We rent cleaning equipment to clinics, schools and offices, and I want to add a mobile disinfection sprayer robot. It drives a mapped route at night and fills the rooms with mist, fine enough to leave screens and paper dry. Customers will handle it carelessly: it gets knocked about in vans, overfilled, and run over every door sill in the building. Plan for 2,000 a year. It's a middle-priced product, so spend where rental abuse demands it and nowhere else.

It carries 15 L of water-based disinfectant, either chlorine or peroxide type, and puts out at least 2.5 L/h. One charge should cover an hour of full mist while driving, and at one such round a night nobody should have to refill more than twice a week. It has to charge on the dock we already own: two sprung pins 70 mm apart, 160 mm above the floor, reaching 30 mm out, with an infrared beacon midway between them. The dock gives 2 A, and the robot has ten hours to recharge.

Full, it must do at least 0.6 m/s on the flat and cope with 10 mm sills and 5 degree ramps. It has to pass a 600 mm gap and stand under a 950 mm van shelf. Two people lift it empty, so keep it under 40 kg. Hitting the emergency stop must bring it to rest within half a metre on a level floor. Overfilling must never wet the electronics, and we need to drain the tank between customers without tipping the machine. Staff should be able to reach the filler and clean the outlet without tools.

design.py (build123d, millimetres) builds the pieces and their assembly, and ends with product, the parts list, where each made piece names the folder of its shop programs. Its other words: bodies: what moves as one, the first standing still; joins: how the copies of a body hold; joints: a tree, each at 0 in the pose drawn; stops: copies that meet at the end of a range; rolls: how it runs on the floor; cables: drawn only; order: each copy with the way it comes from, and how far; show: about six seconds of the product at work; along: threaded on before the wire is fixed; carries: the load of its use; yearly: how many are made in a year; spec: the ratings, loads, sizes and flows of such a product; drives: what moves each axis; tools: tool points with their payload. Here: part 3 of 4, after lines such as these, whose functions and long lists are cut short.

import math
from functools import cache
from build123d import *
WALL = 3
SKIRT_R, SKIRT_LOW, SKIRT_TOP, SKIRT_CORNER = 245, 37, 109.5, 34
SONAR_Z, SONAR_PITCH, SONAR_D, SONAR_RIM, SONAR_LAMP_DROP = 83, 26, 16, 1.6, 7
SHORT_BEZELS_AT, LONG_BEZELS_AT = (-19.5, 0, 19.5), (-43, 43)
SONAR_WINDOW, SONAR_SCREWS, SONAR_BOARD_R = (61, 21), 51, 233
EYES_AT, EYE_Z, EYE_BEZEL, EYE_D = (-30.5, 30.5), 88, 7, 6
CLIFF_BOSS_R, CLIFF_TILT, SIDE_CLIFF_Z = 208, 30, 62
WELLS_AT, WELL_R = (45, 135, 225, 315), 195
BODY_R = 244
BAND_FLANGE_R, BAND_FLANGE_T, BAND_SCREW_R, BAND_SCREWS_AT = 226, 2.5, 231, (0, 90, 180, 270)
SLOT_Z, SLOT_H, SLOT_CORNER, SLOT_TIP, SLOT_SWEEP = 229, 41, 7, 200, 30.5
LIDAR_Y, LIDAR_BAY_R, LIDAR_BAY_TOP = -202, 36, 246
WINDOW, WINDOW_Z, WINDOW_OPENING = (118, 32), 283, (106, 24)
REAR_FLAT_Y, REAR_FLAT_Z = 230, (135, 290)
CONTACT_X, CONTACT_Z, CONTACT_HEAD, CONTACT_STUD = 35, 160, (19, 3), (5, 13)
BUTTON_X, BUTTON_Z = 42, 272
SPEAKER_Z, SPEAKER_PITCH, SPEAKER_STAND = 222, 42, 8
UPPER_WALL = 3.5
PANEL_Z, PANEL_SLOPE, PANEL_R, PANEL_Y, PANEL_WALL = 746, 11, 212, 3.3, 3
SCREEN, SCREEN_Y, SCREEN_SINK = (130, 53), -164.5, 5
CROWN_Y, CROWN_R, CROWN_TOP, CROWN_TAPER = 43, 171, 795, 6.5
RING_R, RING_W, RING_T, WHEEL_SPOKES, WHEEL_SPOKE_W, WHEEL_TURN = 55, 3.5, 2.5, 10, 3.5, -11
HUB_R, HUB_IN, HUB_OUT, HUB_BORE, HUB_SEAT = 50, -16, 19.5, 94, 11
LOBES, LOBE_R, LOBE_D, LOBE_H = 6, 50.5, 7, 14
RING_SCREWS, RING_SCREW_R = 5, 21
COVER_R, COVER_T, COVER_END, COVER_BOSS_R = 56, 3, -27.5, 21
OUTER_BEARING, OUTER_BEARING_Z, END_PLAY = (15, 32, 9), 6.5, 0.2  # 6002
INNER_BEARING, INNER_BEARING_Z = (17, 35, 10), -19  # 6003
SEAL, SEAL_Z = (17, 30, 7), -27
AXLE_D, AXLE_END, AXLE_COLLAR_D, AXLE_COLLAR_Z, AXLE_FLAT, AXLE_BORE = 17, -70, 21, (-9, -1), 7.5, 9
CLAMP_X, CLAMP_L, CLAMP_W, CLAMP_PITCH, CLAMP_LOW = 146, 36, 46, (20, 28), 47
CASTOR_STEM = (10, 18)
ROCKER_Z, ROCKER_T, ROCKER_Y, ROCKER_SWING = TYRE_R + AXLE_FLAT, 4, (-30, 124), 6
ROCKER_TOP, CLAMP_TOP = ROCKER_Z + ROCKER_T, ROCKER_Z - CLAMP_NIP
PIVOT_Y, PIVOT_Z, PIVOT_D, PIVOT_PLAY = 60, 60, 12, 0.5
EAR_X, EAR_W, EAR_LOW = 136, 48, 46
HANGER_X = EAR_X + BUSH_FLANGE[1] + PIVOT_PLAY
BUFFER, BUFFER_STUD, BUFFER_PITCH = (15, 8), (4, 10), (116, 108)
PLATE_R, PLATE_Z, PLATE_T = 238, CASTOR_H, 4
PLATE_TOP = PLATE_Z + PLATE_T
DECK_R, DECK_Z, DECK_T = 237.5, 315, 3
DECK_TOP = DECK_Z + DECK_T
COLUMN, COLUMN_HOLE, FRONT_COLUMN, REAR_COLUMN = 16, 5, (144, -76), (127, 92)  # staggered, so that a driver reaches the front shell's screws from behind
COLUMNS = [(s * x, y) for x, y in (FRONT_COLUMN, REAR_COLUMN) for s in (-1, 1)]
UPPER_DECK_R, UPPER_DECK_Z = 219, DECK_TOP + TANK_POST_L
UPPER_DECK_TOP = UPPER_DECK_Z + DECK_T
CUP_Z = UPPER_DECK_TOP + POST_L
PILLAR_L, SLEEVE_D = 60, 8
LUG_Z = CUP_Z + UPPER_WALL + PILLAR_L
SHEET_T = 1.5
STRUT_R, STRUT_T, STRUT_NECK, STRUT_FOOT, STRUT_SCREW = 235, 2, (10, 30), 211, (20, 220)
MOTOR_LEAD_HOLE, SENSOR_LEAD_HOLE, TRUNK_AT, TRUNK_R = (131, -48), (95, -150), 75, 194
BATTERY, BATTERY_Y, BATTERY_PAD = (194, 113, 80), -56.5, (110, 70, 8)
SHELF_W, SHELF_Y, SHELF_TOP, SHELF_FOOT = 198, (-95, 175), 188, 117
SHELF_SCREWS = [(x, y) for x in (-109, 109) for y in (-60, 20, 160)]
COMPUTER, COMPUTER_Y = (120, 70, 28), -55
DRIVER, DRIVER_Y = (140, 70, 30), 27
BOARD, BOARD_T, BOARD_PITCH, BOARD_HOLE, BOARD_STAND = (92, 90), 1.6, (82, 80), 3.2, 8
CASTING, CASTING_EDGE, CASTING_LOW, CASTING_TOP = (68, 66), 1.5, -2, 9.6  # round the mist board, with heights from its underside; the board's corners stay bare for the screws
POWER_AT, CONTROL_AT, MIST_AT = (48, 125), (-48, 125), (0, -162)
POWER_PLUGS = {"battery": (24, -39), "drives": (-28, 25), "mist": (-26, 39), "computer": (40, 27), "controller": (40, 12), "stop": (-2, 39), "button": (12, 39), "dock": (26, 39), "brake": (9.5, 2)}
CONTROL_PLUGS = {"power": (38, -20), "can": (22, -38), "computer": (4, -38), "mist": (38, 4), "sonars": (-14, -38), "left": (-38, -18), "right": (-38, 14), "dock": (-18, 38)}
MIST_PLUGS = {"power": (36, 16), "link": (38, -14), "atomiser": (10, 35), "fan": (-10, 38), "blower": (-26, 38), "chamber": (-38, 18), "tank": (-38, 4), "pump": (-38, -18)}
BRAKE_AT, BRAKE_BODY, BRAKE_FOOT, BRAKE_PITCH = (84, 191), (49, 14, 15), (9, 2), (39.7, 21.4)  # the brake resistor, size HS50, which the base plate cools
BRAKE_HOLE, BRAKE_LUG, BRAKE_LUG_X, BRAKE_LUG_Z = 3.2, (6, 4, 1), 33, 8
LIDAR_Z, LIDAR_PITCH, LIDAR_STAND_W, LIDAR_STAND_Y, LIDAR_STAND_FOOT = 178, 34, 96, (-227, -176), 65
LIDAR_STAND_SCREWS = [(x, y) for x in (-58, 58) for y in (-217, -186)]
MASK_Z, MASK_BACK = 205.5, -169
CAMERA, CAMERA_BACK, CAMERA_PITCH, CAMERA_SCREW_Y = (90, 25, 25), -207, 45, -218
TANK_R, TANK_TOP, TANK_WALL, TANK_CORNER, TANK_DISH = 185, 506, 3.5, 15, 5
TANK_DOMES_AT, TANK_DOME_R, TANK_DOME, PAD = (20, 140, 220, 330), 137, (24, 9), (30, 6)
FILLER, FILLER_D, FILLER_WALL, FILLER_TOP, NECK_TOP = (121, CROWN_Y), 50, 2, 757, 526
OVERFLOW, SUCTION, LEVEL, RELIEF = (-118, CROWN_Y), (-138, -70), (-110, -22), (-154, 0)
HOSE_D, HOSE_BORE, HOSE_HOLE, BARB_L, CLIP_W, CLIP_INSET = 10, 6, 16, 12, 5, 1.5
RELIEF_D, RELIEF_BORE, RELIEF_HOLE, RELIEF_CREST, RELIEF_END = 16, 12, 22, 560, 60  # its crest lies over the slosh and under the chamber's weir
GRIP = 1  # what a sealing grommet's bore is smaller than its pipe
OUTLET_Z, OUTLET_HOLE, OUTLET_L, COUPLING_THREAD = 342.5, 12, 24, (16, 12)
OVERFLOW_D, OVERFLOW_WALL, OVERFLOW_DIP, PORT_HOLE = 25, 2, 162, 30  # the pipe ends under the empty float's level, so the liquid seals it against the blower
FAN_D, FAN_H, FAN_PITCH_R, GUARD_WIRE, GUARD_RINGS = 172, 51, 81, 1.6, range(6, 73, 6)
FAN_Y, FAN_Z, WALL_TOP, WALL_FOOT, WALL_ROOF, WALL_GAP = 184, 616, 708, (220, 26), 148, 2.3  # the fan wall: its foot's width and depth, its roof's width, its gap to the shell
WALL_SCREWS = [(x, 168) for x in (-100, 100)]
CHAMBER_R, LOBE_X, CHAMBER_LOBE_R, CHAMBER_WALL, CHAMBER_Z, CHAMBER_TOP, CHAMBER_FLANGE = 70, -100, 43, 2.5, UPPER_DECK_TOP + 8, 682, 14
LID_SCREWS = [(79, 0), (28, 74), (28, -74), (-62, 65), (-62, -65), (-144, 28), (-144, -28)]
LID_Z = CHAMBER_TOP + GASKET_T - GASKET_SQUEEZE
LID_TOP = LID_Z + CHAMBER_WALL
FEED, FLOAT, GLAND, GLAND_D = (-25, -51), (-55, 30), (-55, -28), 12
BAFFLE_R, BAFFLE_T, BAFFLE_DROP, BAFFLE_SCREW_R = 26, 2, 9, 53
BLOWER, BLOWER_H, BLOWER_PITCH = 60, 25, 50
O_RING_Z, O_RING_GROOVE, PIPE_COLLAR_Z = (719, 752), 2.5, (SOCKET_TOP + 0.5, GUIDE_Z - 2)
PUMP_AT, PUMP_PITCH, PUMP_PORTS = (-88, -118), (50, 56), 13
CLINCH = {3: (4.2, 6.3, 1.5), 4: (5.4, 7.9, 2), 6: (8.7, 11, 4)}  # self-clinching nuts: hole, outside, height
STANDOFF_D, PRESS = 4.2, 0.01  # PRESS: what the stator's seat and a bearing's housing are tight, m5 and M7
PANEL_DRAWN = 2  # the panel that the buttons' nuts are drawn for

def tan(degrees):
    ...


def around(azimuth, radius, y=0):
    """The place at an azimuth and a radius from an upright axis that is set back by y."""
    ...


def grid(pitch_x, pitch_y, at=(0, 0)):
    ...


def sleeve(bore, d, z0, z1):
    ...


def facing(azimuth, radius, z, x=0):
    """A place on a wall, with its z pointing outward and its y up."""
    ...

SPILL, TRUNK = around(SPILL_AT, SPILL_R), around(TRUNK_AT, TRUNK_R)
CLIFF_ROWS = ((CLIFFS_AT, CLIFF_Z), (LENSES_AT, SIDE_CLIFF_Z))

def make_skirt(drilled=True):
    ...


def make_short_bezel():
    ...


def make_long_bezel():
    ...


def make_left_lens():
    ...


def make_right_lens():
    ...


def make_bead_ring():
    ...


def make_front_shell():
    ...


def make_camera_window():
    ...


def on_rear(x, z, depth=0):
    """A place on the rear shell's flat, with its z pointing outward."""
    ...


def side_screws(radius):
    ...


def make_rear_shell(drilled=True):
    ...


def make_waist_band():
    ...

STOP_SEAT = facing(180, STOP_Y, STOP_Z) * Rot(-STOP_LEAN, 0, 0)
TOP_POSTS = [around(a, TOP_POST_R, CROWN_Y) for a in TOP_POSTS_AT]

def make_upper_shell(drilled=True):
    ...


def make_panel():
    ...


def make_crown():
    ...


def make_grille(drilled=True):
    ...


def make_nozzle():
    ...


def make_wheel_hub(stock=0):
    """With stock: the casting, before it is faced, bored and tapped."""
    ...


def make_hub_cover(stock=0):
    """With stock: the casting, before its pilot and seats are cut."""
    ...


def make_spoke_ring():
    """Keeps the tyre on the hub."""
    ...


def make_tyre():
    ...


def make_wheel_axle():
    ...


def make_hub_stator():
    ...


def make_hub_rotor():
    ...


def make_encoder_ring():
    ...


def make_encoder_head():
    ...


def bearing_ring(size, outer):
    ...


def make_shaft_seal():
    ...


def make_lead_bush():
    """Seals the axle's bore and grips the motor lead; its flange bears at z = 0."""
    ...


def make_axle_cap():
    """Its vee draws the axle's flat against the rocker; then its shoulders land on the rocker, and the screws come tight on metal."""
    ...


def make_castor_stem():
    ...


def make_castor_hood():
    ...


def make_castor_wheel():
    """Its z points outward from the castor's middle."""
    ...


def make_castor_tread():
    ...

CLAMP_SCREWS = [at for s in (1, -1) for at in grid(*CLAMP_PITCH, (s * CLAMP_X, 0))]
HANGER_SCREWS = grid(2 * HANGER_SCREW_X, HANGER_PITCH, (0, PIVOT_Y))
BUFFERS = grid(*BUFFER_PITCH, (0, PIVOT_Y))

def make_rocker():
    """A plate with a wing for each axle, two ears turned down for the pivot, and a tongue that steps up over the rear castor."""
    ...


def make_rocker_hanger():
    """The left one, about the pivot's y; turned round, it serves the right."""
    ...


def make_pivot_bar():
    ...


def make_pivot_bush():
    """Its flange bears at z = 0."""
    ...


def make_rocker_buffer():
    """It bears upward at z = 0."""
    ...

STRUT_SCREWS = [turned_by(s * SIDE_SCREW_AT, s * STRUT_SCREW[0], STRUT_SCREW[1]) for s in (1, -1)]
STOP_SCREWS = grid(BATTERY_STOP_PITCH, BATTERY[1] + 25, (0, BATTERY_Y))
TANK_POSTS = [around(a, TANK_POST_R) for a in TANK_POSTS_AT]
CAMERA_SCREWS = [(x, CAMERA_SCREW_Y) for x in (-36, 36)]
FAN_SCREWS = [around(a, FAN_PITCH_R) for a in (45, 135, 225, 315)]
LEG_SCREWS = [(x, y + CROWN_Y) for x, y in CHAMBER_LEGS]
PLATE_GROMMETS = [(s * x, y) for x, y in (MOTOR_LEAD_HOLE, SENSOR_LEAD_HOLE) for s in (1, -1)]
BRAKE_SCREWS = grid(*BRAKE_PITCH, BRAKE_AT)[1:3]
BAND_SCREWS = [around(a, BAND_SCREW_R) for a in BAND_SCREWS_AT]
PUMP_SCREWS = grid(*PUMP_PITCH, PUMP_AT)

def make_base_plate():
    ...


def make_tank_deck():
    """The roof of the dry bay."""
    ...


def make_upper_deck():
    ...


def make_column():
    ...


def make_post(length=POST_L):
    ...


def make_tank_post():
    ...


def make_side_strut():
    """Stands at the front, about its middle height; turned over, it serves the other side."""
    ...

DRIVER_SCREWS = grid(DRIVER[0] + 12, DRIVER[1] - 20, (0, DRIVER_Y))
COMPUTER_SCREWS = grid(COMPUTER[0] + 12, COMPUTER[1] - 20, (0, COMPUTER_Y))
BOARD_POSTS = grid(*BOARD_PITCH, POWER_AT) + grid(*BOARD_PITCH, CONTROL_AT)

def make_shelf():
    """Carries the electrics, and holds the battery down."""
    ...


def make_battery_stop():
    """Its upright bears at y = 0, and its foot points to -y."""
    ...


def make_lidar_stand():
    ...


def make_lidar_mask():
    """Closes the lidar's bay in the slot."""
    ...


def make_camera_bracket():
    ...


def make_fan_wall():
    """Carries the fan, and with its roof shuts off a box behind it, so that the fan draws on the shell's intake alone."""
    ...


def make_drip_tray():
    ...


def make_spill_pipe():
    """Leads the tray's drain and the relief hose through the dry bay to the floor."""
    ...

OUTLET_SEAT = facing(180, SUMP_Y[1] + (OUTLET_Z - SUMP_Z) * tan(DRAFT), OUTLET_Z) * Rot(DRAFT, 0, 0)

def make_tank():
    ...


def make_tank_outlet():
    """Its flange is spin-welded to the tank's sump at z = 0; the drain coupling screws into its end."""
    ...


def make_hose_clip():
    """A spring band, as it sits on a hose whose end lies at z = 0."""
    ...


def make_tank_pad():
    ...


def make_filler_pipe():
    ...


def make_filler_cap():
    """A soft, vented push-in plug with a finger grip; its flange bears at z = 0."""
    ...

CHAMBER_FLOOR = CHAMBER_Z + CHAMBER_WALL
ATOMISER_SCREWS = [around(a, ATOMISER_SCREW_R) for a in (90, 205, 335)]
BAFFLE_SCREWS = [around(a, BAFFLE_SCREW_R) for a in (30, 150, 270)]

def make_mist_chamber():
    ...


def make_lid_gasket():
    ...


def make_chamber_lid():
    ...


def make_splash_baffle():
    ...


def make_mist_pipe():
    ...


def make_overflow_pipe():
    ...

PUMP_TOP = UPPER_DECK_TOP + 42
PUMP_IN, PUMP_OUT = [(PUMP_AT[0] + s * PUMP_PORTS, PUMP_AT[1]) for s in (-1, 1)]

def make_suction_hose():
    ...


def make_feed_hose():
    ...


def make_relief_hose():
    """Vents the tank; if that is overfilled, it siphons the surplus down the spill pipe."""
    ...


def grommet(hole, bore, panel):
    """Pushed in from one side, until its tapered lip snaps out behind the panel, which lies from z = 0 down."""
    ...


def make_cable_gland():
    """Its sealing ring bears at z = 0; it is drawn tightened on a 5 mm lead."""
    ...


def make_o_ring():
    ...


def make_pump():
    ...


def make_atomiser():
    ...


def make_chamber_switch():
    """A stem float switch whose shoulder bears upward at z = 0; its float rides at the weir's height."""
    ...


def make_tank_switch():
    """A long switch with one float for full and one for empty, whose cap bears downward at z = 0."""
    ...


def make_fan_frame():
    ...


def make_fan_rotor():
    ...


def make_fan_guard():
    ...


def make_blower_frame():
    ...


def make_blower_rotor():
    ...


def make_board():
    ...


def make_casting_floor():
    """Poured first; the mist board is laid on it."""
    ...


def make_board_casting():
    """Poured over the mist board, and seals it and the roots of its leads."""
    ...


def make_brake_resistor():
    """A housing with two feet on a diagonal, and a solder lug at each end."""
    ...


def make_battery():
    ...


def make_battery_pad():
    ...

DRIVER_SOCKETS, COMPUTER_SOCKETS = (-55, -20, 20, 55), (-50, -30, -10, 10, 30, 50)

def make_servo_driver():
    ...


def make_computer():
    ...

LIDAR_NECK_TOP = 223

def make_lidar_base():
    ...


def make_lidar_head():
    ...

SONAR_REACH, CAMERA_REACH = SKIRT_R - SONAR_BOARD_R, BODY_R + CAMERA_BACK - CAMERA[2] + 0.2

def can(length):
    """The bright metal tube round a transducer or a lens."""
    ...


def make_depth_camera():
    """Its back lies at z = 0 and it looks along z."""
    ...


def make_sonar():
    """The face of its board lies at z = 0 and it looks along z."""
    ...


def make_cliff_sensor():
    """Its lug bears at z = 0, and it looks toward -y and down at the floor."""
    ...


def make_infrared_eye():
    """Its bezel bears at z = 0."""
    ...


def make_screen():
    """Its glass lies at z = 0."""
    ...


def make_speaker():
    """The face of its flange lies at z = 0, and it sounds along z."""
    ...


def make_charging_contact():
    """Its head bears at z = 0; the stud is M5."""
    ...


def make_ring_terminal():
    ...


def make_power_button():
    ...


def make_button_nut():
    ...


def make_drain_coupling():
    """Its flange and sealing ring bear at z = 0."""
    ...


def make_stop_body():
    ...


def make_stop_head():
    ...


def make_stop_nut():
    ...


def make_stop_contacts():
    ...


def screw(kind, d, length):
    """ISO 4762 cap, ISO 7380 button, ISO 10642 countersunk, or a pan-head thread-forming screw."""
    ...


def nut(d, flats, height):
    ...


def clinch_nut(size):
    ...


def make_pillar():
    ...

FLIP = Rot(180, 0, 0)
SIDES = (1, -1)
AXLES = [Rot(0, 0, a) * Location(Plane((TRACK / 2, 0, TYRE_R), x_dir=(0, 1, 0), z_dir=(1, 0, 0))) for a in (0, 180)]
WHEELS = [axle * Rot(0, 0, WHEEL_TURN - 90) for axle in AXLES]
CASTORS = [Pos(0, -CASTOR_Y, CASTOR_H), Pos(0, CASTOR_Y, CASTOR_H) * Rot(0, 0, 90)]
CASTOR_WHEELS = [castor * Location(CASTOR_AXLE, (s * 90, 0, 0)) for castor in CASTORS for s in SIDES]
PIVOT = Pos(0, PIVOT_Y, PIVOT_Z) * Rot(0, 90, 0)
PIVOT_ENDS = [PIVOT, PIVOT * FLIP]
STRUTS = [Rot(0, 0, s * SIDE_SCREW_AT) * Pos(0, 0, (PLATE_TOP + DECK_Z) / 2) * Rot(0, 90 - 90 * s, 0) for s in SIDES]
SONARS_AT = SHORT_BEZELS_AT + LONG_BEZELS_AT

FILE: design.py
CLIFFS = [Rot(0, 0, a) * Pos(0, -CLIFF_BOSS_R, z) for azimuths, z in CLIFF_ROWS for a in azimuths]
EYES = [facing(a, SKIRT_R - 0.3, EYE_Z) for a in EYES_AT] + [on_rear(0, CONTACT_Z)]
CONTACTS = [on_rear(s * CONTACT_X, CONTACT_Z) for s in SIDES]
SCREEN_SEAT = Pos(0, SCREEN_Y, PANEL_Z - SCREEN_SINK + SCREEN_Y * tan(PANEL_SLOPE)) * Rot(PANEL_SLOPE, 0, 0)
HEAD = Pos(0, CROWN_Y)
FAN_SEAT = Pos(0, FAN_Y, FAN_Z) * Rot(90, 0, 0)  # it blows forward into the body, whose air leaves by the grille
BLOWER_SEAT = HEAD * Pos(LOBE_X, 0, LID_TOP + BLOWER_H) * FLIP  # it blows down into the chamber
HOSE_ENDS = [Pos(*PUMP_IN, PUMP_TOP), Pos(*PUMP_OUT, PUMP_TOP), HEAD * Pos(*FEED, LID_TOP)]
SHELF_BOARD_Z, MIST_BOARD_Z = SHELF_TOP - SHEET_T + BOARD_STAND, UPPER_DECK_Z + BOARD_STAND


def down(places, z):
    """Places at a height, for screws that point down."""
    return [Pos(*at, z) for at in places]


def up(places, z):
    return [Pos(*at, z) * FLIP for at in places]


if __name__ == "__main__":
    m3 = {length: screw("button", 3, length) for length in (5, 6, 10)}
    m4 = {length: screw("button", 4, length) for length in (6, 8)}
    m6 = {length: screw("button", 6, length) for length in (10, 16)}
    clamp_screw, fan_screw, shell_screw, sunk_screw = screw("cap", 6, 40), screw("cap", 4, 60), screw("tapping", 4.2, 32), screw("sunk", 3, 8)
    tapping, small_tapping = screw("tapping", 2.9, 9.5), screw("tapping", 2.2, 6.5)
    standoff, crown_sleeve, cup_sleeve = sleeve(3, STANDOFF_D, 0, BOARD_STAND), sleeve(6.2, SLEEVE_D, 0, WALL), sleeve(6.2, SLEEVE_D, 0, UPPER_WALL)
    clinch, lock_nut, contact_nut, terminal_nut = {size: clinch_nut(size) for size in CLINCH}, nut(10, 16, 11.4), nut(5, 8, 2.5), nut(5, 8, 6.2)
    axle, stator, rotor, hub, cover, tyre, ring = make_wheel_axle(), make_hub_stator(), make_hub_rotor(), make_wheel_hub(), make_hub_cover(), make_tyre(), make_spoke_ring()
    encoder_ring, encoder_head, seal, cap = make_encoder_ring(), make_encoder_head(), make_shaft_seal(), make_axle_cap()
    outer_race, outer_core, inner_race, inner_core = [bearing_ring(size, outer) for size in (OUTER_BEARING, INNER_BEARING) for outer in (True, False)]
    stem, hood, castor_wheel, tread, hanger, bush, buffer = make_castor_stem(), make_castor_hood(), make_castor_wheel(), make_castor_tread(), make_rocker_hanger(), make_pivot_bush(), make_rocker_buffer()
    column, post, tank_post, pillar, strut, battery_stop, board, lead_bush, hose_clip = make_column(), make_post(), make_tank_post(), make_pillar(), make_side_strut(), make_battery_stop(), make_board(), make_lead_bush(), make_hose_clip()
    short_bezel, long_bezel, sonar, cliff_sensor, eye = make_short_bezel(), make_long_bezel(), make_sonar(), make_cliff_sensor(), make_infrared_eye()
    contact, terminal, pad, o_ring, sonar_can, lens_ring = make_charging_contact(), make_ring_terminal(), make_tank_pad(), make_o_ring(), can(SONAR_REACH), can(CAMERA_REACH)
    plate_grommet, trunk_grommet, deck_grommet = grommet(20, 15, PLATE_T), grommet(20, 15, DECK_T), grommet(HOSE_HOLE, HOSE_D, DECK_T)
    port_grommet, hose_grommet = grommet(PORT_HOLE, OVERFLOW_D - GRIP, TANK_WALL), grommet(HOSE_HOLE, HOSE_D - GRIP, TANK_WALL)
    assembly = Compound(children=[
        Pos(0, 0, PLATE_Z) * make_base_plate(),  # Base plate-1
        *[at * clinch[6] for at in down(CLAMP_SCREWS, ROCKER_TOP) + down(HANGER_SCREWS, PLATE_TOP)],  # Clinch nut
        *[at * plate_grommet for at in down(PLATE_GROMMETS, PLATE_TOP)],  # Plate grommet
        *[Pos(s * CLAMP_X, 0) * cap for s in SIDES],  # Axle cap
        *[at * clamp_screw for at in up(CLAMP_SCREWS, CLAMP_LOW)],  # Clamp screw
        *[at * axle for at in AXLES],  # Wheel axle

        *[at * Pos(0, 0, AXLE_END) * lead_bush for at in AXLES],  # Lead bush
        *[at * stator for at in AXLES],  # Hub stator
        *[at * encoder_head for at in AXLES],  # Encoder head
        *[at * Pos(0, 0, OUTER_BEARING_Z) * outer_core for at in AXLES],  # Hub bearing inner
        *[at * Pos(0, 0, OUTER_BEARING_Z) * outer_race for at in WHEELS],  # Hub bearing outer
        *[at * Pos(0, 0, INNER_BEARING_Z) * inner_core for at in AXLES],  # Cover bearing inner
        *[at * Pos(0, 0, INNER_BEARING_Z) * inner_race for at in WHEELS],  # Cover bearing outer
        *[at * Pos(0, 0, SEAL_Z) * seal for at in WHEELS],  # Shaft seal
        *[at * rotor for at in WHEELS],  # Hub rotor
        *[at * encoder_ring for at in WHEELS],  # Encoder ring
        *[at * hub for at in WHEELS],  # Wheel hub
        *[at * cover for at in WHEELS],  # Hub cover
        *[at * tyre for at in WHEELS],  # Tyre
        *[at * Pos(0, 0, HUB_OUT) * ring for at in WHEELS],  # Spoke ring
        *[at * spot * Pos(0, 0, HUB_IN - COVER_T) * FLIP * m3[10] for at in WHEELS for spot in PolarLocations(LOBE_R, LOBES, 180 / LOBES)],  # Cover screw
        *[at * spot * Pos(0, 0, HUB_OUT + RING_T) * m3[10] for at in WHEELS for spot in PolarLocations(RING_SCREW_R, RING_SCREWS)],  # Ring screw
        *[at * stem for at in CASTORS],  # Castor stem
        *[at * hood for at in CASTORS],  # Castor hood
        *[at * castor_wheel for at in CASTOR_WHEELS],  # Castor wheel
        *[at * tread for at in CASTOR_WHEELS],  # Castor tread
        *[at * Pos(0, 0, grip) * lock_nut for at, grip in zip(CASTORS, (PLATE_T, ROCKER_T))],  # Castor nut
        Pos() * make_rocker(),  # Rocker-1
        *[at * Pos(0, 0, EAR_X) * FLIP * bush for at in PIVOT_ENDS],  # Pivot bush
        PIVOT * Pos(0, 0, -HANGER_X) * make_pivot_bar(),  # Pivot bar-1
        *[Pos(0, PIVOT_Y) * Rot(0, 0, a) * hanger for a in (0, 180)],  # Rocker hanger
        *[at * Pos(0, 0, HANGER_X + ROCKER_T) * m6[16] for at in PIVOT_ENDS],  # Pivot screw
        *[at * m6[16] for at in up(HANGER_SCREWS, PLATE_Z - ROCKER_T)],  # Hanger screw
        *[at * buffer for at in down(BUFFERS, PLATE_Z)],  # Rocker buffer
        *[at * column for at in down(COLUMNS, PLATE_TOP)],  # Column
        *[at * m6[16] for at in up(COLUMNS, PLATE_Z) + down(COLUMNS, DECK_TOP)],  # Column screw
        *[at * strut for at in STRUTS],  # Side strut
        *[at * standoff for at in side_screws(STRUT_R - STRUT_T)],  # Strut standoff
        *[at * clinch[4] for at in down(STRUT_SCREWS, PLATE_TOP + STRUT_T) + up(STRUT_SCREWS, DECK_Z - STRUT_T)],  # Strut nut
        *[at * m4[8] for at in up(STRUT_SCREWS, PLATE_Z) + down(STRUT_SCREWS, DECK_TOP)],  # Strut screw
        *[Pos(0, BATTERY_Y, PLATE_TOP) * Rot(0, 0, a) * Pos(0, -BATTERY[1] / 2 - 0.5) * battery_stop for a in (0, 180)],  # Battery stop
        *[at * m4[6] for at in down(STOP_SCREWS, PLATE_TOP + SHEET_T)],  # Stop screw
        Pos(0, BATTERY_Y, PLATE_TOP) * make_battery(),  # Battery-1
        Pos(0, BATTERY_Y, PLATE_TOP + BATTERY[2]) * make_battery_pad(),  # Battery pad-1
        Pos() * make_shelf(),  # Shelf-1
        *[at * m4[6] for at in down(SHELF_SCREWS, PLATE_TOP + SHEET_T)],  # Shelf screw
        *[at * clinch[3] for at in up(DRIVER_SCREWS + COMPUTER_SCREWS, SHELF_TOP - SHEET_T)],  # Shelf nut
        Pos(0, DRIVER_Y, SHELF_TOP) * make_servo_driver(),  # Servo driver-1
        Pos(0, COMPUTER_Y, SHELF_TOP) * make_computer(),  # Computer-1
        *[at * m3[5] for at in down(DRIVER_SCREWS + COMPUTER_SCREWS, SHELF_TOP + 2)],  # Case screw
        *[at * standoff for at in down(BOARD_POSTS, SHELF_TOP - SHEET_T) + down(grid(*BOARD_PITCH, MIST_AT), UPPER_DECK_Z)],  # Board standoff
        Pos(*POWER_AT, SHELF_BOARD_Z) * board,  # Power board-1
        Pos(*CONTROL_AT, SHELF_BOARD_Z) * board,  # Controller board-1
        Pos(*MIST_AT, MIST_BOARD_Z) * board,  # Mist board-1
        Pos(*MIST_AT, MIST_BOARD_Z) * make_casting_floor(),  # Casting floor-1
        Pos(*MIST_AT, MIST_BOARD_Z) * make_board_casting(),  # Board casting-1
        *[at * m3[6] for at in down(BOARD_POSTS, SHELF_BOARD_Z + BOARD_T) + down(grid(*BOARD_PITCH, MIST_AT), MIST_BOARD_Z + BOARD_T)],  # Board screw
        Pos(*BRAKE_AT, PLATE_TOP) * make_brake_resistor(),  # Brake resistor-1
        *[at * m3[6] for at in down(BRAKE_SCREWS, PLATE_TOP + BRAKE_FOOT[1])],  # Resistor screw
        Pos() * make_lidar_stand(),  # Lidar stand-1
        *[at * m4[6] for at in down(LIDAR_STAND_SCREWS, PLATE_TOP + SHEET_T)],  # Lidar stand screw
        Pos(0, LIDAR_Y, LIDAR_Z) * make_lidar_base(),  # Lidar base-1
        Pos(0, LIDAR_Y, LIDAR_NECK_TOP) * make_lidar_head(),  # Lidar head-1
        *[at * m3[6] for at in up(grid(LIDAR_PITCH, LIDAR_PITCH, (0, LIDAR_Y)), LIDAR_Z - SHEET_T)],  # Lidar screw
        Pos(0, LIDAR_Y, MASK_Z) * make_lidar_mask(),  # Lidar mask-1
        Pos() * make_skirt(),  # Skirt-1
        *[at * m4[8] for at in up([around(a, WELL_R) for a in WELLS_AT], PLATE_Z - WALL)],  # Skirt screw
        *[Rot(0, 0, a) * short_bezel for a in SHORT_BEZELS_AT],  # Short bezel
        *[Rot(0, 0, a) * long_bezel for a in LONG_BEZELS_AT],  # Long bezel
        *[facing(a, SONAR_BOARD_R, SONAR_Z) * sonar for a in SONARS_AT],  # Sonar
        *[facing(a, SONAR_BOARD_R - BOARD_T, SONAR_Z, s * SONAR_SCREWS / 2) * FLIP * small_tapping for a in SONARS_AT for s in SIDES],  # Sonar screw
        *[facing(a, SONAR_BOARD_R, SONAR_Z, s * SONAR_PITCH / 2) * sonar_can for a in SONARS_AT for s in SIDES],  # Sonar can
        Rot(0, 0, 90) * make_left_lens(),  # Left lens-1
        Rot(0, 0, -90) * make_right_lens(),  # Right lens-1
        *[at * cliff_sensor for at in CLIFFS],  # Cliff sensor
        *[at * Pos(0, 0, 2) * tapping for at in CLIFFS],  # Cliff screw
        *[at * eye for at in EYES],  # Infrared eye
        Pos() * make_bead_ring(),  # Bead ring-1
        Pos(0, 0, DECK_Z) * make_tank_deck(),  # Tank deck-1
        *[at * clinch[4] for at in up(BAND_SCREWS, DECK_Z) + down(CAMERA_SCREWS, DECK_TOP) + up(PUMP_SCREWS, UPPER_DECK_Z)],  # Deck nut
        *[Pos(*TRUNK, z) * trunk_grommet for z in (DECK_TOP, UPPER_DECK_TOP)],  # Trunk grommet
        Pos() * make_camera_bracket(),  # Camera bracket-1
        *[at * m4[8] for at in up(CAMERA_SCREWS, DECK_Z - SHEET_T)],  # Bracket screw
        facing(0, -CAMERA_BACK, WINDOW_Z) * make_depth_camera(),  # Depth camera-1
        *[facing(0, -CAMERA_BACK - SHEET_T, WINDOW_Z, s * CAMERA_PITCH / 2) * FLIP * m3[6] for s in SIDES],  # Camera screw
        *[facing(0, CAMERA[2] - CAMERA_BACK, WINDOW_Z, s * SONAR_PITCH / 2) * lens_ring for s in SIDES],  # Lens ring
        Pos() * make_waist_band(),  # Waist band-1
        *[at * m4[8] for at in down(BAND_SCREWS, DECK_TOP + BAND_FLANGE_T)],  # Band screw
        Pos() * make_front_shell(),  # Front shell-1
        Pos() * make_camera_window(),  # Camera window-1
        *[Pos(x, y + COLUMN / 2, SLOT_Z) * Rot(-90, 0, 0) * shell_screw for x, y in COLUMNS[:2]],  # Front shell screw
        Pos() * make_rear_shell(),  # Rear shell-1
        *[at * sunk_screw for at in side_screws(BODY_R)],  # Rear shell screw
        *[at * contact for at in CONTACTS],  # Charging contact
        *[at * Pos(0, 0, -WALL) * FLIP * contact_nut for at in CONTACTS],  # Contact nut
        *[at * Pos(0, 0, -WALL - 2.5) * FLIP * terminal for at in CONTACTS],  # Ring terminal
        *[at * Pos(0, 0, -WALL - 3.3) * FLIP * terminal_nut for at in CONTACTS],  # Terminal nut
        on_rear(0, SPEAKER_Z, WALL + SPEAKER_STAND) * make_speaker(),  # Speaker-1
        *[on_rear(x, z, WALL + SPEAKER_STAND + 2) * FLIP * tapping for x, z in grid(SPEAKER_PITCH, SPEAKER_PITCH, (0, SPEAKER_Z))],  # Speaker screw
        on_rear(BUTTON_X, BUTTON_Z) * make_power_button(),  # Power button-1
        on_rear(BUTTON_X, BUTTON_Z, WALL - PANEL_DRAWN) * make_button_nut(),  # Button nut-1
        OUTLET_SEAT * Pos(0, 0, OUTLET_L) * make_drain_coupling(),  # Drain coupling-1
        *[at * tank_post for at in down(TANK_POSTS, DECK_TOP)],  # Tank post
        *[at * post for at in down(TOP_POSTS, UPPER_DECK_TOP)],  # Post
        *[at * m6[16] for at in up(TANK_POSTS, DECK_Z) + up(TOP_POSTS, UPPER_DECK_Z) + down(TANK_POSTS, UPPER_DECK_TOP)],  # Post screw
        Pos(0, 0, DECK_TOP) * make_drip_tray(),  # Drip tray-1
        Pos(*SPILL, SKIRT_LOW + WALL) * make_spill_pipe(),  # Spill pipe-1
        Pos() * make_tank(),  # Tank-1
        *[Pos(*at, TANK_TOP) * port_grommet for at in (OVERFLOW, LEVEL)],  # Port grommet
        Pos(*SUCTION, TANK_TOP) * hose_grommet,  # Hose grommet-1
        Pos(*RELIEF, TANK_TOP) * grommet(RELIEF_HOLE, RELIEF_D - GRIP, TANK_WALL),  # Relief grommet-1
        OUTLET_SEAT * make_tank_outlet(),  # Tank outlet-1
        Pos(*LEVEL, TANK_TOP + 2) * make_tank_switch(),  # Tank level switch-1
        *[Pos(*around(a, TANK_DOME_R), UPPER_DECK_Z - PAD[1]) * pad for a in TANK_DOMES_AT],  # Tank pad
        Pos(*FILLER, TANK_TOP) * make_filler_pipe(),  # Filler pipe-1
        Pos(*FILLER, FILLER_TOP) * make_filler_cap(),  # Filler cap-1
        Pos(*OVERFLOW, TANK_TOP - OVERFLOW_DIP) * make_overflow_pipe(),  # Overflow pipe-1
        Pos() * make_relief_hose(),  # Relief hose-1
        Pos(0, 0, UPPER_DECK_Z) * make_upper_deck(),  # Upper deck-1
        *[at * deck_grommet for at in down((SUCTION, LEVEL), UPPER_DECK_TOP)],  # Deck grommet
        Pos() * make_fan_wall(),  # Fan wall-1
        *[at * clinch[4] for at in [FAN_SEAT * at for at in up(FAN_SCREWS, -DECK_T)] + down(WALL_SCREWS, UPPER_DECK_TOP + DECK_T)],  # Fan nut
        *[at * m4[8] for at in up(WALL_SCREWS, UPPER_DECK_Z)],  # Fan wall screw
        FAN_SEAT * make_fan_frame(),  # Fan frame-1
        FAN_SEAT * make_fan_rotor(),  # Fan rotor-1
        FAN_SEAT * Pos(0, 0, FAN_H) * make_fan_guard(),  # Fan guard-1
        *[FAN_SEAT * at * fan_screw for at in down(FAN_SCREWS, FAN_H + GUARD_WIRE)],  # Fan screw
        Pos(*PUMP_AT, UPPER_DECK_TOP) * make_pump(),  # Pump-1
        *[at * m4[8] for at in down(PUMP_SCREWS, UPPER_DECK_TOP + 2)],  # Pump screw
        Pos() * make_suction_hose(),  # Suction hose-1
        Pos() * make_feed_hose(),  # Feed hose-1
        *[at * hose_clip for at in HOSE_ENDS],  # Hose clip
        HEAD * make_mist_chamber(),  # Mist chamber-1
        *[at * tapping for at in up(LEG_SCREWS, UPPER_DECK_Z)],  # Leg screw
        HEAD * Pos(0, 0, CHAMBER_FLOOR) * make_atomiser(),  # Atomiser-1
        *[HEAD * at * tapping for at in down(ATOMISER_SCREWS, CHAMBER_FLOOR + 3)],  # Atomiser screw
        HEAD * Pos(0, 0, CHAMBER_TOP) * make_lid_gasket(),  # Lid gasket-1
        HEAD * make_chamber_lid(),  # Chamber lid-1
        *[HEAD * at * tapping for at in down(LID_SCREWS, LID_TOP)],  # Lid screw
        HEAD * Pos(0, 0, LID_Z - BAFFLE_DROP - BAFFLE_T) * make_splash_baffle(),  # Splash baffle-1
        *[HEAD * at * tapping for at in up(BAFFLE_SCREWS, LID_Z - BAFFLE_DROP - BAFFLE_T)],  # Baffle screw
        HEAD * Pos(*FLOAT, LID_Z) * make_chamber_switch(),  # Chamber level switch-1
        HEAD * Pos(*FLOAT, LID_TOP) * nut(8, 12, 4),  # Switch nut-1
        HEAD * Pos(*GLAND, LID_TOP) * make_cable_gland(),  # Cable gland-1
        HEAD * Pos(*GLAND, LID_Z) * FLIP * nut(GLAND_D, 18, 5),  # Gland nut-1
        BLOWER_SEAT * make_blower_frame(),  # Blower frame-1
        BLOWER_SEAT * make_blower_rotor(),  # Blower rotor-1
        *[HEAD * at * tapping for at in down(grid(BLOWER_PITCH, BLOWER_PITCH, (LOBE_X, 0)), LID_TOP + 4)],  # Blower screw
        HEAD * make_mist_pipe(),  # Mist pipe-1
        *[HEAD * Pos(0, 0, z) * o_ring for z in O_RING_Z],  # O-ring
        Pos() * make_upper_shell(),  # Upper shell-1
        *[at * cup_sleeve for at in down(TOP_POSTS, CUP_Z)],  # Cup sleeve
        *[at * pillar for at in down(TOP_POSTS, CUP_Z + UPPER_WALL)],  # Pillar
        STOP_SEAT * make_stop_body(),  # Stop button-1
        STOP_SEAT * make_stop_head(),  # Stop head-1
        STOP_SEAT * Pos(0, 0, PANEL_DRAWN - UPPER_WALL - 0.25) * make_stop_nut(),  # Stop nut-1
        STOP_SEAT * make_stop_contacts(),  # Stop contacts-1
        Pos() * make_panel(),  # Panel-1
        SCREEN_SEAT * make_screen(),  # Screen-1
        HEAD * make_crown(),  # Crown-1
        *[at * crown_sleeve for at in down(TOP_POSTS, LUG_Z)],  # Crown sleeve
        *[at * m6[10] for at in down(TOP_POSTS, LUG_Z + WALL)],  # Crown screw
        HEAD * make_grille(),  # Grille-1
        HEAD * make_nozzle(),  # Nozzle-1
    ])


# ---------------------------------------------------------------- the product
WHITE, BLACK, SMOKE, RUBBER, NATURAL = "#f2eff1 plastic", "#1e1a1b plastic", "#141112 plastic", "black rubber", "#e6e4dc plastic"
STEEL, SHEET_STEEL, DECK_ALLOY, BAR_ALLOY = "mild steel S235", "galvanised steel DX51D", "aluminium 5052-H32", "aluminium 6061-T6"
ABOVE, BELOW, FRONT, REAR, LEFT, RIGHT = (0, 0, 1), (0, 0, -1), (0, -1, 0), (0, 1, 0), (1, 0, 0), (-1, 0, 0)


def each(name, last, first=1):
    return [f"{name}-{k}" for k in range(first, last + 1)]


def thread(male, d, pitch, z0, z1, at=(0, 0)):
    return {"male": male, "d": d, "pitch": pitch, "from": [*at, z0], "to": [*at, z1]}


def unit(name, finish, material, grams, *threads, **more):
    return {"bought": name, "finish": finish, "material": material, "grams": grams, **({"threads": list(threads)} if threads else {}), **more}


MADE = {
    ("ABS", WHITE): ["Bead ring", "Front shell", "Rear shell", "Upper shell", "Crown"],
    ("ABS", BLACK): ["Skirt", "Short bezel", "Long bezel", "Waist band", "Grille", "Drip tray"],
    ("ABS", "#332d30 plastic"): ["Panel"],
    ("acrylic", SMOKE): ["Camera window", "Left lens", "Right lens"],
    ("PP", SMOKE): ["Nozzle"],
    ("PP", NATURAL): ["Mist chamber", "Chamber lid", "Splash baffle", "Overflow pipe"],
    ("HDPE", NATURAL): ["Tank", "Filler pipe"],
    ("PVC", "grey plastic"): ["Mist pipe", "Spill pipe"],
    ("rubber NR", "#2b2729 rubber"): ["Tyre"],
    ("rubber EPDM", RUBBER): ["Lid gasket", "Filler cap"],
    ("foam", "dark grey foam"): ["Tank pad", "Battery pad"],
    ("aluminium A380", "black paint"): ["Wheel hub", "Hub cover"],
    (DECK_ALLOY, "aluminium"): ["Tank deck", "Upper deck", "Fan wall", "Spoke ring"],
    (DECK_ALLOY, "black paint"): ["Lidar mask"],
    (BAR_ALLOY, "aluminium"): ["Column", "Post", "Tank post"],
    ("aluminium 6063-T6", "aluminium"): ["Axle cap"],
    (STEEL, "zinc steel"): ["Base plate", "Rocker", "Rocker hanger"],
    (SHEET_STEEL, "zinc steel"): ["Side strut", "Shelf", "Battery stop", "Lidar stand", "Camera bracket"],
    ("steel C45", "blackened steel"): ["Wheel axle"],
    ("free-cutting steel 11SMnPb30", "zinc steel"): ["Pivot bar"],
    ("brass C360", "nickel"): ["Charging contact"],
    ("FR4", "green plastic"): ["Power board", "Controller board", "Mist board"],
}
STANDARD = {
    "ISO7380 M6x16": ["Column screw"],
    "ISO7380 M4x8": ["Strut screw", "Bracket screw", "Band screw"],
    "ISO7380 M4x6": ["Stop screw", "Shelf screw", "Lidar stand screw"],
    "ISO7380 M3x6": ["Board screw", "Lidar screw", "Camera screw", "Resistor screw"],
    "ISO7380 M3x5": ["Case screw"],
    "TAPPING 4.2x32": ["Front shell screw"],
    "TAPPING 2.9x9.5": ["Cliff screw", "Speaker screw"],
    "TAPPING 2.2x6.5": ["Sonar screw"],
    "ISO4035 M5": ["Contact nut"],
    "ISO7040 M5": ["Terminal nut"],
    "CLINCH M6": ["Clinch nut"],
    "CLINCH M4": ["Strut nut", "Deck nut", "Fan nut"],
    "CLINCH M3": ["Shelf nut"],
    "STANDOFF M3x8": ["Strut standoff", "Board standoff"],
    "BEARING 6002": ["Hub bearing inner", "Hub bearing outer"],
    "BEARING 6003": ["Cover bearing inner", "Cover bearing outer"],
}
STAINLESS = {  # in the mist, or near the wet floor
    "ISO4762 M6x40": ["Clamp screw"],
    "ISO4762 M4x60": ["Fan screw"],
    "ISO7380 M6x16": ["Post screw", "Pivot screw", "Hanger screw"],
    "ISO7380 M6x10": ["Crown screw"],
    "ISO7380 M4x8": ["Skirt screw", "Pump screw", "Fan wall screw"],
    "ISO7380 M3x10": ["Cover screw", "Ring screw"],
    "ISO7040 M10": ["Castor nut"],
    "TAPPING 2.9x9.5": ["Leg screw", "Atomiser screw", "Lid screw", "Baffle screw", "Blower screw"],
}
# The screws of wheels, axle clamps, rocker, columns and posts go in with threadlocker, which is not listed as a join
CASTOR, LIDAR, FAN = "twin-wheel swivel castor 75 mm, stem M10 x 18, 50 kg", "2D scanning lidar with brushless motor, 12 m, 5 V 2 W, USB", "round axial fan 172 x 51 with brushless motor, 24 V 19 W, 340 m3/h"
BLOWER_UNIT, STOP, BUTTON = "splash-proof fan 60 x 25 with brushless motor, 24 V 2 W, 38 m3/h", "emergency stop button 16 mm, 30 mm head, twist release, 2 NC", "panel push button 19 mm, latching, flush, 5 A"
COUPLING, FLOAT_SWITCH, HOSE = "screw-in drain coupling with shut-off and sealing ring, M16, PP", "float level switch, stem M8 x 105, PP, 0.5 A", "silicone hose 10 x 6"
GLAND_UNIT = "nylon M12 gland with sealing ring and locknut, for a 5 mm lead, IP68"
MOTOR = "frameless outer-rotor brushless motor 94 x 22, 24 V 100 W, 4 N m, Hall sensors"
CAMERA_UNIT, SONAR_UNIT = "stereo depth camera 90 x 25 x 25, USB 5 V 2 W", "ultrasonic range sensor module 40 kHz, two 16 mm transducers, 5 V, serial bus"
PIECES = {
    **{name: {"folder": name.lower().replace(" ", "_"), "material": material, "finish": finish} for (material, finish), names in MADE.items() for name in names},
    **{name: {"bought": standard} for standard, names in STANDARD.items() for name in names},
    **{name: {"bought": standard, "material": "stainless steel 316", "finish": "stainless steel"} for standard, names in STAINLESS.items() for name in names},
    "Rear shell screw": {"bought": "ISO10642 M3x8", "finish": "white paint"},
    "O-ring": {"bought": "ORING 37x2", "material": "rubber EPDM"},
    "Pillar": unit("nickel-plated hexagon pillar M6, 60 long, with a 10 mm stud", "nickel", "brass C360", 44, thread(True, 6, 1, 0, -10), thread(False, 6, 1, PILLAR_L, PILLAR_L - 12)),
    "Crown sleeve": unit("brass spacer sleeve 8 x 6.2 x 3", "brass", "brass C360", 0.5),
    "Cup sleeve": unit("brass spacer sleeve 8 x 6.2 x 3.5", "brass", "brass C360", 0.6),
    "Lead bush": unit("push-in rubber sealing bush for a 9 mm bore and a 5 mm cable", RUBBER, "rubber NBR", 0.7),
    "Tank outlet": unit("spin-weld tank fitting with an M16 inside thread", NATURAL, "HDPE", 6, thread(False, COUPLING_THREAD[0], 1.5, OUTLET_L, OUTLET_L - COUPLING_THREAD[1] - 1)),
    "Hose clip": unit("spring band hose clip for a 10 mm hose", "stainless steel", "stainless spring steel 301", 1),
    "Cable gland": unit(GLAND_UNIT, "light grey plastic", "PA6", 3.9, thread(True, GLAND_D, 1.5, 0, -7)),
    "Gland nut": unit(GLAND_UNIT, "light grey plastic", "PA6", 1, thread(False, GLAND_D, 1.5, 0, 5)),
    "Fan guard": unit("wire finger guard for a 172 mm fan", "stainless steel", "stainless steel 304", 52),
    "Hub stator": unit(MOTOR, "copper", "electrical steel M400-50A", 620),
    "Hub rotor": unit(MOTOR, "steel", STEEL, 185),
    "Encoder ring": unit("magnetic encoder ring 42 x 36, 64 pole pairs", "dark grey plastic", "ferrite", 3),
    "Encoder head": unit("magnetic encoder read head, 5 V, 4096 counts", "green plastic", "FR4", 2),
    "Shaft seal": unit("rotary shaft seal 17 x 30 x 7, type A, nbr", RUBBER, "rubber NBR", 7),
    "Castor stem": unit(CASTOR, "zinc steel", STEEL, 95, thread(True, CASTOR_STEM[0], 1.5, 0, CASTOR_STEM[1])),
    "Castor hood": unit(CASTOR, BLACK, "PA6", 75),
    "Castor wheel": unit(CASTOR, "#cfc8cc plastic", "PA6", 40),
    "Castor tread": unit(CASTOR, "#1e1a1b rubber", "TPU", 38),
    "Pivot bush": unit("flanged plain bush 12 x 14 x 7", "#d8d2a8 plastic", "acetal (POM)", 0.6),
    "Rocker buffer": unit("rubber buffer 15 x 8 with an M4 x 10 stud", RUBBER, "rubber NR", 4, thread(True, BUFFER_STUD[0], 0.7, 0, BUFFER_STUD[1])),
    "Battery": unit("lithium-ion battery pack 24 V class, 25.2 V when full, 16 Ah, 30 A, with protection board and thermistor", "blue plastic", "PVC", 3000),
    "Servo driver": unit("two-channel hub servo driver 24 V, 15 A rated and 30 A peak a channel, regenerating into its supply, CAN", "black paint", BAR_ALLOY, 420),
    "Brake resistor": unit("aluminium-housed wirewound resistor 0.47 ohm 50 W, size HS50, with solder lugs", "#c9a23c paint", BAR_ALLOY, 32),
    **{name: unit("self-adhesive two-part silicone potting compound, 82 ml", "grey rubber", "silicone", grams) for name, grams in (("Casting floor", 19), ("Board casting", 79))},
    "Computer": unit("navigation computer 9-36 V 12 W, 2 GB, 16 GB, Wi-Fi and 4G", "dark grey paint", BAR_ALLOY, 380),
    "Lidar base": unit(LIDAR, SMOKE, "PC", 130, *[thread(False, 3, 0.5, 0, 7, at) for at in grid(LIDAR_PITCH, LIDAR_PITCH)]),
    "Lidar head": unit(LIDAR, SMOKE, "PC", 35),
    "Depth camera": unit(CAMERA_UNIT, "#2a2628 paint", BAR_ALLOY, 72, *[thread(False, 3, 0.5, 0, 7, (s * CAMERA_PITCH / 2, 0)) for s in SIDES]),
    "Lens ring": unit(CAMERA_UNIT, "#8d898b paint", BAR_ALLOY, 2),
    "Sonar": unit(SONAR_UNIT, "#3a3638 plastic", "FR4", 7),
    "Sonar can": unit(SONAR_UNIT, "aluminium", BAR_ALLOY, 1),
    "Cliff sensor": unit("infrared cliff sensor 5 V", SMOKE, "ABS", 4),
    "Infrared eye": unit("infrared receiver in a 6 mm barrel, 5 V", "#3a3638 plastic", "PC", 1),
    "Screen": unit("touch screen 5 inch bar type, USB 5 V 2 W", "#0e0c0d plastic", "glass", 70),
    "Speaker": unit("loudspeaker 52 mm, 4 ohm 3 W", "black paint", STEEL, 95),
    "Power button": unit(BUTTON, "stainless steel", "stainless steel 304", 20, thread(True, 19, 1, 0, -16)),
    "Button nut": unit(BUTTON, "nickel", "brass C360", 3, thread(False, 19, 1, -PANEL_DRAWN, -PANEL_DRAWN - 3)),
    "Stop button": unit(STOP, "yellow plastic", "PA6", 5, thread(True, 16, 1, 0, -9.5)),
    "Stop head": unit(STOP, "red plastic", "PA6", 6),
    "Stop nut": unit(STOP, BLACK, "PA6", 1.5, thread(False, 16, 1, -PANEL_DRAWN, -PANEL_DRAWN - 4)),
    "Stop contacts": unit(STOP, BLACK, "PA6", 5),
    "Ring terminal": unit("tinned ring lug for an M5 stud, 2.5 mm2", "tin", "copper", 1),
    "Drain coupling": unit(COUPLING, NATURAL, "PP", 5, thread(True, COUPLING_THREAD[0], 1.5, 0, -COUPLING_THREAD[1])),
    "Pump": unit("diaphragm liquid pump 24 V 6 W, 0.6 L/min, PP and EPDM", BLACK, "PP", 190),
    "Atomiser": unit("submersible ultrasonic atomiser, six discs, 24 V 200 W, 3 L/h, with dry-run cut-out", "stainless steel", "stainless steel 316", 950),
    "Chamber level switch": unit(FLOAT_SWITCH, NATURAL, "PP", 9, thread(True, 8, 1.25, 0, 10)),
    "Switch nut": unit(FLOAT_SWITCH, NATURAL, "PP", 0.3, thread(False, 8, 1.25, 0, 4)),
    "Tank level switch": unit("two-point float level switch, full and empty, push-in stem 165 mm, PP, 0.5 A", NATURAL, "PP", 22),
    "Fan frame": unit(FAN, "black paint", "aluminium A380", 560),
    "Fan rotor": unit(FAN, BLACK, "PBT-GF30", 240),
    "Blower frame": unit(BLOWER_UNIT, BLACK, "PBT-GF30", 42),
    "Blower rotor": unit(BLOWER_UNIT, BLACK, "PBT-GF30", 20),
    **{name: unit(f"{HOSE}, {length} long", "#dfe6e8 rubber", "silicone", round(0.06 * length), tube=HOSE_D) for name, length in (("Suction hose", 345), ("Feed hose", 255))},
    "Relief hose": unit("silicone hose 16 x 12, 630 long", "#dfe6e8 rubber", "silicone", 64, tube=RELIEF_D),
    **{name: unit(f"push-in rubber grommet for a {hole} mm hole, {hole} x {bore}, {panel} mm panel", RUBBER, "rubber EPDM", 2, flexible=True)
       for name, hole, bore, panel in (("Plate grommet", 20, 15, PLATE_T), ("Trunk grommet", 20, 15, DECK_T), ("Deck grommet", HOSE_HOLE, HOSE_D, DECK_T), ("Relief grommet", RELIEF_HOLE, RELIEF_D - GRIP, TANK_WALL),
                                       ("Port grommet", PORT_HOLE, OVERFLOW_D - GRIP, TANK_WALL), ("Hose grommet", HOSE_HOLE, HOSE_D - GRIP, TANK_WALL))},
}

PIECES["Charging contact"]["threads"] = [thread(True, CONTACT_STUD[0], 0.8, -2, -CONTACT_STUD[1])]

WHEEL_NAMES = ("left wheel", "right wheel")
BODIES = {
    "chassis": ["Base plate-1"],
    **{wheel: [f"{name}-{k}" for name in ("Wheel hub", "Hub cover", "Tyre", "Spoke ring", "Hub rotor", "Encoder ring", "Hub bearing outer", "Cover bearing outer", "Shaft seal")]
       + each("Cover screw", LOBES * k, LOBES * (k - 1) + 1) + each("Ring screw", RING_SCREWS * k, RING_SCREWS * (k - 1) + 1) for k, wheel in enumerate(WHEEL_NAMES, 1)},
    "rocker": ["Rocker-1", "Castor stem-2", "Castor nut-2", *each("Clinch nut", 8), *each("Clamp screw", 8),
               *[copy for name in ("Pivot bush", "Axle cap", "Wheel axle", "Lead bush", "Hub stator", "Encoder head", "Hub bearing inner", "Cover bearing inner") for copy in each(name, 2)]],
    "front castor": ["Castor hood-1"],
    "rear castor": ["Castor hood-2"],
    **{f"castor wheel {k}": [f"Castor wheel-{k}", f"Castor tread-{k}"] for k in range(1, 5)},
    "lidar head": ["Lidar head-1"],
    "fan": ["Fan rotor-1"],
    "blower": ["Blower rotor-1"],
    "nozzle": ["Nozzle-1"],
    "stop head": ["Stop head-1"],
}


def joined(how, names, to):
    return [[name, to, how] for name in names]


JOINS = [
    *[[f"{a}-{k}", f"{b}-{k}", how] for k in (1, 2) for a, b, how in (
        ("Hub stator", "Wheel axle", "press"), ("Encoder head", "Hub stator", "glue"),
        ("Hub bearing outer", "Wheel hub", "press"), ("Cover bearing outer", "Hub cover", "press"), ("Shaft seal", "Hub cover", "press"), ("Hub rotor", "Wheel hub", "glue"),
        ("Encoder ring", "Hub cover", "glue"), ("Lead bush", "Wheel axle", "press"))],
    *joined("press", each("Clinch nut", 8) + each("Pivot bush", 2), "Rocker-1"),
    *joined("press", each("Clinch nut", 12, 9), "Base plate-1"),
    *joined("press", each("Fan nut", 6), "Fan wall-1"),
    *[[f"Strut standoff-{k}", f"Side strut-{(k + 1) // 2}", "press"] for k in range(1, 5)],
    *[[f"Strut nut-{k}", f"Side strut-{2 - k % 2}", "press"] for k in range(1, 5)],
    *joined("press", each("Board standoff", 8) + each("Shelf nut", 8), "Shelf-1"),
    *joined("press", each("Deck nut", 6), "Tank deck-1"),
    *joined("press", each("Board standoff", 12, 9) + each("Deck nut", 10, 7), "Upper deck-1"),
    *joined("glue", [*each("Short bezel", 3), *each("Long bezel", 2), "Left lens-1", "Right lens-1", "Bead ring-1", "Spill pipe-1"], "Skirt-1"),
    *joined("glue", each("Infrared eye", 2), "Skirt-1"),
    ["Infrared eye-3", "Rear shell-1", "glue"],
    ["Camera window-1", "Front shell-1", "glue"],
    ["Screen-1", "Panel-1", "glue"],
    ["Lidar mask-1", "Lidar base-1", "glue"],
    ["Battery pad-1", "Battery-1", "glue"],
    *joined("glue", ["Casting floor-1", "Board casting-1"], "Mist board-1"),
    *joined("glue", each("Tank pad", 4), "Upper deck-1"),
    *joined("weld", ["Filler pipe-1", "Tank outlet-1"], "Tank-1"),
    ["Filler cap-1", "Filler pipe-1", "press"],
    ["Tank level switch-1", "Port grommet-2", "press"],
    ["Overflow pipe-1", "Mist chamber-1", "weld"],
    *joined("press", ["Suction hose-1", "Feed hose-1"], "Pump-1"),
    ["Feed hose-1", "Chamber lid-1", "press"],
    ["Relief hose-1", "Relief grommet-1", "press"],
    *[[f"Hose clip-{k}", f"{name} hose-1", "clamp"] for k, name in enumerate(("Suction", "Feed", "Feed"), 1)],
    *joined("snap", each("Plate grommet", 4), "Base plate-1"),
    *joined("snap", ["Trunk grommet-2", *each("Deck grommet", 2)], "Upper deck-1"),
    *joined("snap", [*each("Port grommet", 2), "Hose grommet-1", "Relief grommet-1"], "Tank-1"),
    ["Trunk grommet-1", "Tank deck-1", "snap"],
    ["Grille-1", "Crown-1", "rests"],
    ["Mist pipe-1", "Chamber lid-1", "rests"],  # its O-ring grips too, and its collar meets the upper shell when the nozzle is pulled off
]


def hinge(name, on, place, **more):
    """A joint about a place's own z, which moves the body of the same name."""
    return {"name": name, "type": "hinge", "on": on, "moves": name, "at": list(place.position), "axis": list(place.z_axis.direction), **more}


JOINTS = [
    hinge("rocker", "chassis", PIVOT, range=[-ROCKER_SWING, ROCKER_SWING], holds_by="load"),  # the floor sets it
    *[hinge(name, "rocker", at) for name, at in zip(WHEEL_NAMES, AXLES)],
    hinge("front castor", "chassis", CASTORS[0]),
    hinge("rear castor", "rocker", CASTORS[1]),
    *[hinge(f"castor wheel {k}", "front castor" if k < 3 else "rear castor", at) for k, at in enumerate(CASTOR_WHEELS, 1)],
    hinge("lidar head", "chassis", Pos(0, LIDAR_Y, LIDAR_NECK_TOP)),
    hinge("fan", "chassis", FAN_SEAT * Pos(0, 0, FAN_H / 2)),
    hinge("blower", "chassis", BLOWER_SEAT * Pos(0, 0, BLOWER_H / 2)),
    hinge("nozzle", "chassis", HEAD * Pos(0, 0, O_RING_Z[1]), holds_by=["O-ring-2", "Nozzle-1"], lifts_off=True),  # aimed by hand
    hinge("stop head", "chassis", STOP_SEAT * FLIP, type="slide", range=[0, 4], holds_by=["Stop button-1", "Stop head-1"]),
]


def cable(d, *corners, finish=RUBBER, on_rocker=0):
    """A cable on the chassis, bent at each corner to a little over three diameters; so many of its first points ride on the rocker."""
    corners = [Vector(c) for c in corners]
    ways = [(b - a).normalized() for a, b in zip(corners, corners[1:])]
    through = [(corners[0], ways[0])]
    for corner, before, after in zip(corners[1:], ways, ways[1:]):
        lead = 3.2 * d * tan(before.get_angle(after) / 2)
        through += [(corner - before * lead, before), (corner + after * lead, after)]
    through.append((corners[-1], ways[-1]))
    return {"d": d, "finish": finish, "through": [["rocker" if k < on_rocker else "chassis", [round(v, 1) for v in at], [round(v, 3) for v in way]] for k, (at, way) in enumerate(through)]}


def rise(socket, z, x=0, y=0):
    """From a socket, or a pin beside its middle, straight up to a height."""
    return [(socket[0] + x, socket[1] + y, height) for height in (socket[2], z)]


def drop(socket, z, x=0, y=0):
    return rise(socket, z, x, y)[::-1]


def local(place, *points):
    return [(place * Pos(*point)).position for point in points]


def trunk(x, y, low, high):
    """One of the ways up through both decks and the tray."""
    return [(TRUNK[0] + x, TRUNK[1] + y, z) for z in (low, high)]


def to_skirt(side, lane, level):
    """From the controller's level down beside the shelf, and through the plate."""
    x, (hole_x, hole_y) = side * (106 + 3 * lane), SENSOR_LEAD_HOLE
    hole = (side * hole_x + 4 * math.cos(lane * math.pi / 2), hole_y + 4 * math.sin(lane * math.pi / 2))
    return [(x, -10, level), (x, -10 - 4 * lane, 176), (x, SHELF_Y[0] - 10, 150 + 5 * lane), (*hole, 125 + 5 * lane), (*hole, 80)]


POWER, CONTROL, MIST = [{name: (at[0] + x, at[1] + y, z + BOARD_T) for name, (x, y) in plugs.items()}
                        for plugs, at, z in ((POWER_PLUGS, POWER_AT, SHELF_BOARD_Z), (CONTROL_PLUGS, CONTROL_AT, SHELF_BOARD_Z), (MIST_PLUGS, MIST_AT, MIST_BOARD_Z + CASTING_TOP - BOARD_T))]
DRIVE = {name: (x, DRIVER_Y + DRIVER[1] / 2 - 10, SHELF_TOP + DRIVER[2] + 6) for name, x in zip(("right", "can", "power", "left"), DRIVER_SOCKETS)}
PORT = {name: (x, COMPUTER_Y + COMPUTER[1] / 2 - 10, SHELF_TOP + COMPUTER[2] + 6) for name, x in zip(("controller", "speaker", "lidar", "power", "camera", "screen"), COMPUTER_SOCKETS)}
SONAR_BUS = [facing(a, SONAR_BOARD_R, SONAR_Z) for a in sorted(SONARS_AT, reverse=True)]

POLES = ((1, "red rubber"), (-1, RUBBER))

# Rails
#   Battery, 25.2 V, 25 A fuse: pack to power board by 4 mm2 and XT60. The dock contacts charge it at 2 A through a diode and a 5 A fuse, flat or switched off too, and are dead off the dock.
#   Drive, 25.2 V, two 30 A relays in series, to the servo driver by 2.5 mm2 and XT30. Each coil runs through a contact of its own in the stop button, and both through the controller,
#     which calls them again only after a reset on the screen. The stop relay closes first, through a 4.7 ohm precharge resistor, which the main relay then bridges.
#     The main relay's coil is fed from this rail through a blocking diode, so neither coil carries current until the controller calls.
#     Dropped by the stop, the power button or a flat pack, the stop relay puts 0.47 ohm across the driver: the motors brake through its bridge, from 0.7 m/s in about 0.2 m.
#     That resistor, 50 W, also takes what the motors give while the robot is pushed: it is screwed to the base plate, and reached by 1 mm2 and a three-way VH plug.
#   Mist, 25.2 V, 15 A fuse behind both relays: up the trunk by 1.5 mm2 and XT30; on the mist board fan, pump and blower have self-resetting fuses of 2, 1 and 0.5 A.
#     That board is cast in silicone, and its leads have sealed plugs farther along, which are not drawn.
#   Logic, 25.2 V, 3 A fuse, through the power button: computer 0.5 A and controller board, which makes 5 V 1 A and 3.3 V.
#     On the dock the controller switches off computer and sensors by a transistor each, and calls out a full tank with a buzzer on its board.
# Loads
#   Wheel motors, 4 A rated and 10 A peak each, with Hall sensors and encoders: one servo driver channel each, by a hybrid lead through the axle. They have no holding brake.
#   Servo driver: CAN from the controller. Computer: serial line to the controller; USB feeds lidar, depth camera and screen; its amplifier drives the speaker, which calls out a full tank.
#   Sonars: one 5 V serial bus from the controller. Cliff sensors and infrared eyes: controller inputs, by the left, right and dock plugs.
#   Atomiser 8 A, fan 0.8 A, pump 0.3 A and blower 0.1 A: a transistor each on the mist board, which reads the chamber's float and the tank's two, and has a serial line to the controller.
#     The lead of that line also brings 5 V for the board's logic, so the floats are read with the relays open.
#     The pack lasts twelve hours on standby and 1.3 at full mist, so a tankful is sprayed in rounds between charges.
# Leads are tied to columns and posts, and those of the shells have a service loop; neither is drawn
CABLES = [
    *[cable(4, (70 + 3.6 * s, BATTERY_Y + BATTERY[1] / 2 + 8, PLATE_TOP + 42), (70 + 3.6 * s, 30 - 3 * s, 142), (114, 30 - 3 * s, 142), (114, 30 - 3 * s, 240 - 3 * s),
            *drop(POWER["battery"], 240 - 3 * s, 3.6 * s), finish=finish) for s, finish in POLES],
    *[cable(3.4, *rise(POWER["drives"], 244, 2.5 * s), *drop(DRIVE["power"], 244, 2.5 * s), finish=finish) for s, finish in POLES],
    *[cable(5, *local(at, (0, 14, -2.5), (0, 0.5, -10.5), (0, 0, -45), (0, 0, AXLE_END - 30)), (s * 96, MOTOR_LEAD_HOLE[1], 50), (s * MOTOR_LEAD_HOLE[0], MOTOR_LEAD_HOLE[1], 56),
            (s * MOTOR_LEAD_HOLE[0], MOTOR_LEAD_HOLE[1], 250), (s * MOTOR_LEAD_HOLE[0], 12, 250), *drop(DRIVE[name], 250), on_rocker=7) for at, s, name in zip(AXLES, SIDES, ("left", "right"))],
    *[cable(2.4, *rise(POWER["brake"], 240 - 4 * s, y=4 * s), *drop((*BRAKE_AT, PLATE_TOP + BRAKE_LUG_Z + BRAKE_LUG[2] / 2), 240 - 4 * s, BRAKE_LUG_X * s)) for s in SIDES],
    cable(3.5, *rise(POWER["computer"], 256), *drop(PORT["power"], 256)),
    cable(3.5, *rise(POWER["controller"], 226), *drop(CONTROL["power"], 226)),
    cable(3, *rise(CONTROL["can"], 238), *drop(DRIVE["can"], 238), finish="grey rubber"),
    cable(3, *rise(CONTROL["computer"], 258), *drop(PORT["controller"], 258), finish="grey rubber"),
    cable(3.5, (0, LIDAR_Y + 34, LIDAR_Z + 11), (0, -125, LIDAR_Z + 11), (0, -125, 240), *drop(PORT["lidar"], 240)),
    cable(3.5, (CAMERA[0] / 2, CAMERA_BACK - CAMERA[2] / 2, WINDOW_Z), (64, CAMERA_BACK - CAMERA[2] / 2, WINDOW_Z), (64, -120, WINDOW_Z), *drop(PORT["camera"], WINDOW_Z)),
    cable(2.5, (10, 191, SPEAKER_Z + 17), (10, 191, 300), *drop(PORT["speaker"], 300)),
    cable(3, (BUTTON_X, REAR_FLAT_Y - 35, BUTTON_Z), *drop(POWER["button"], BUTTON_Z)),
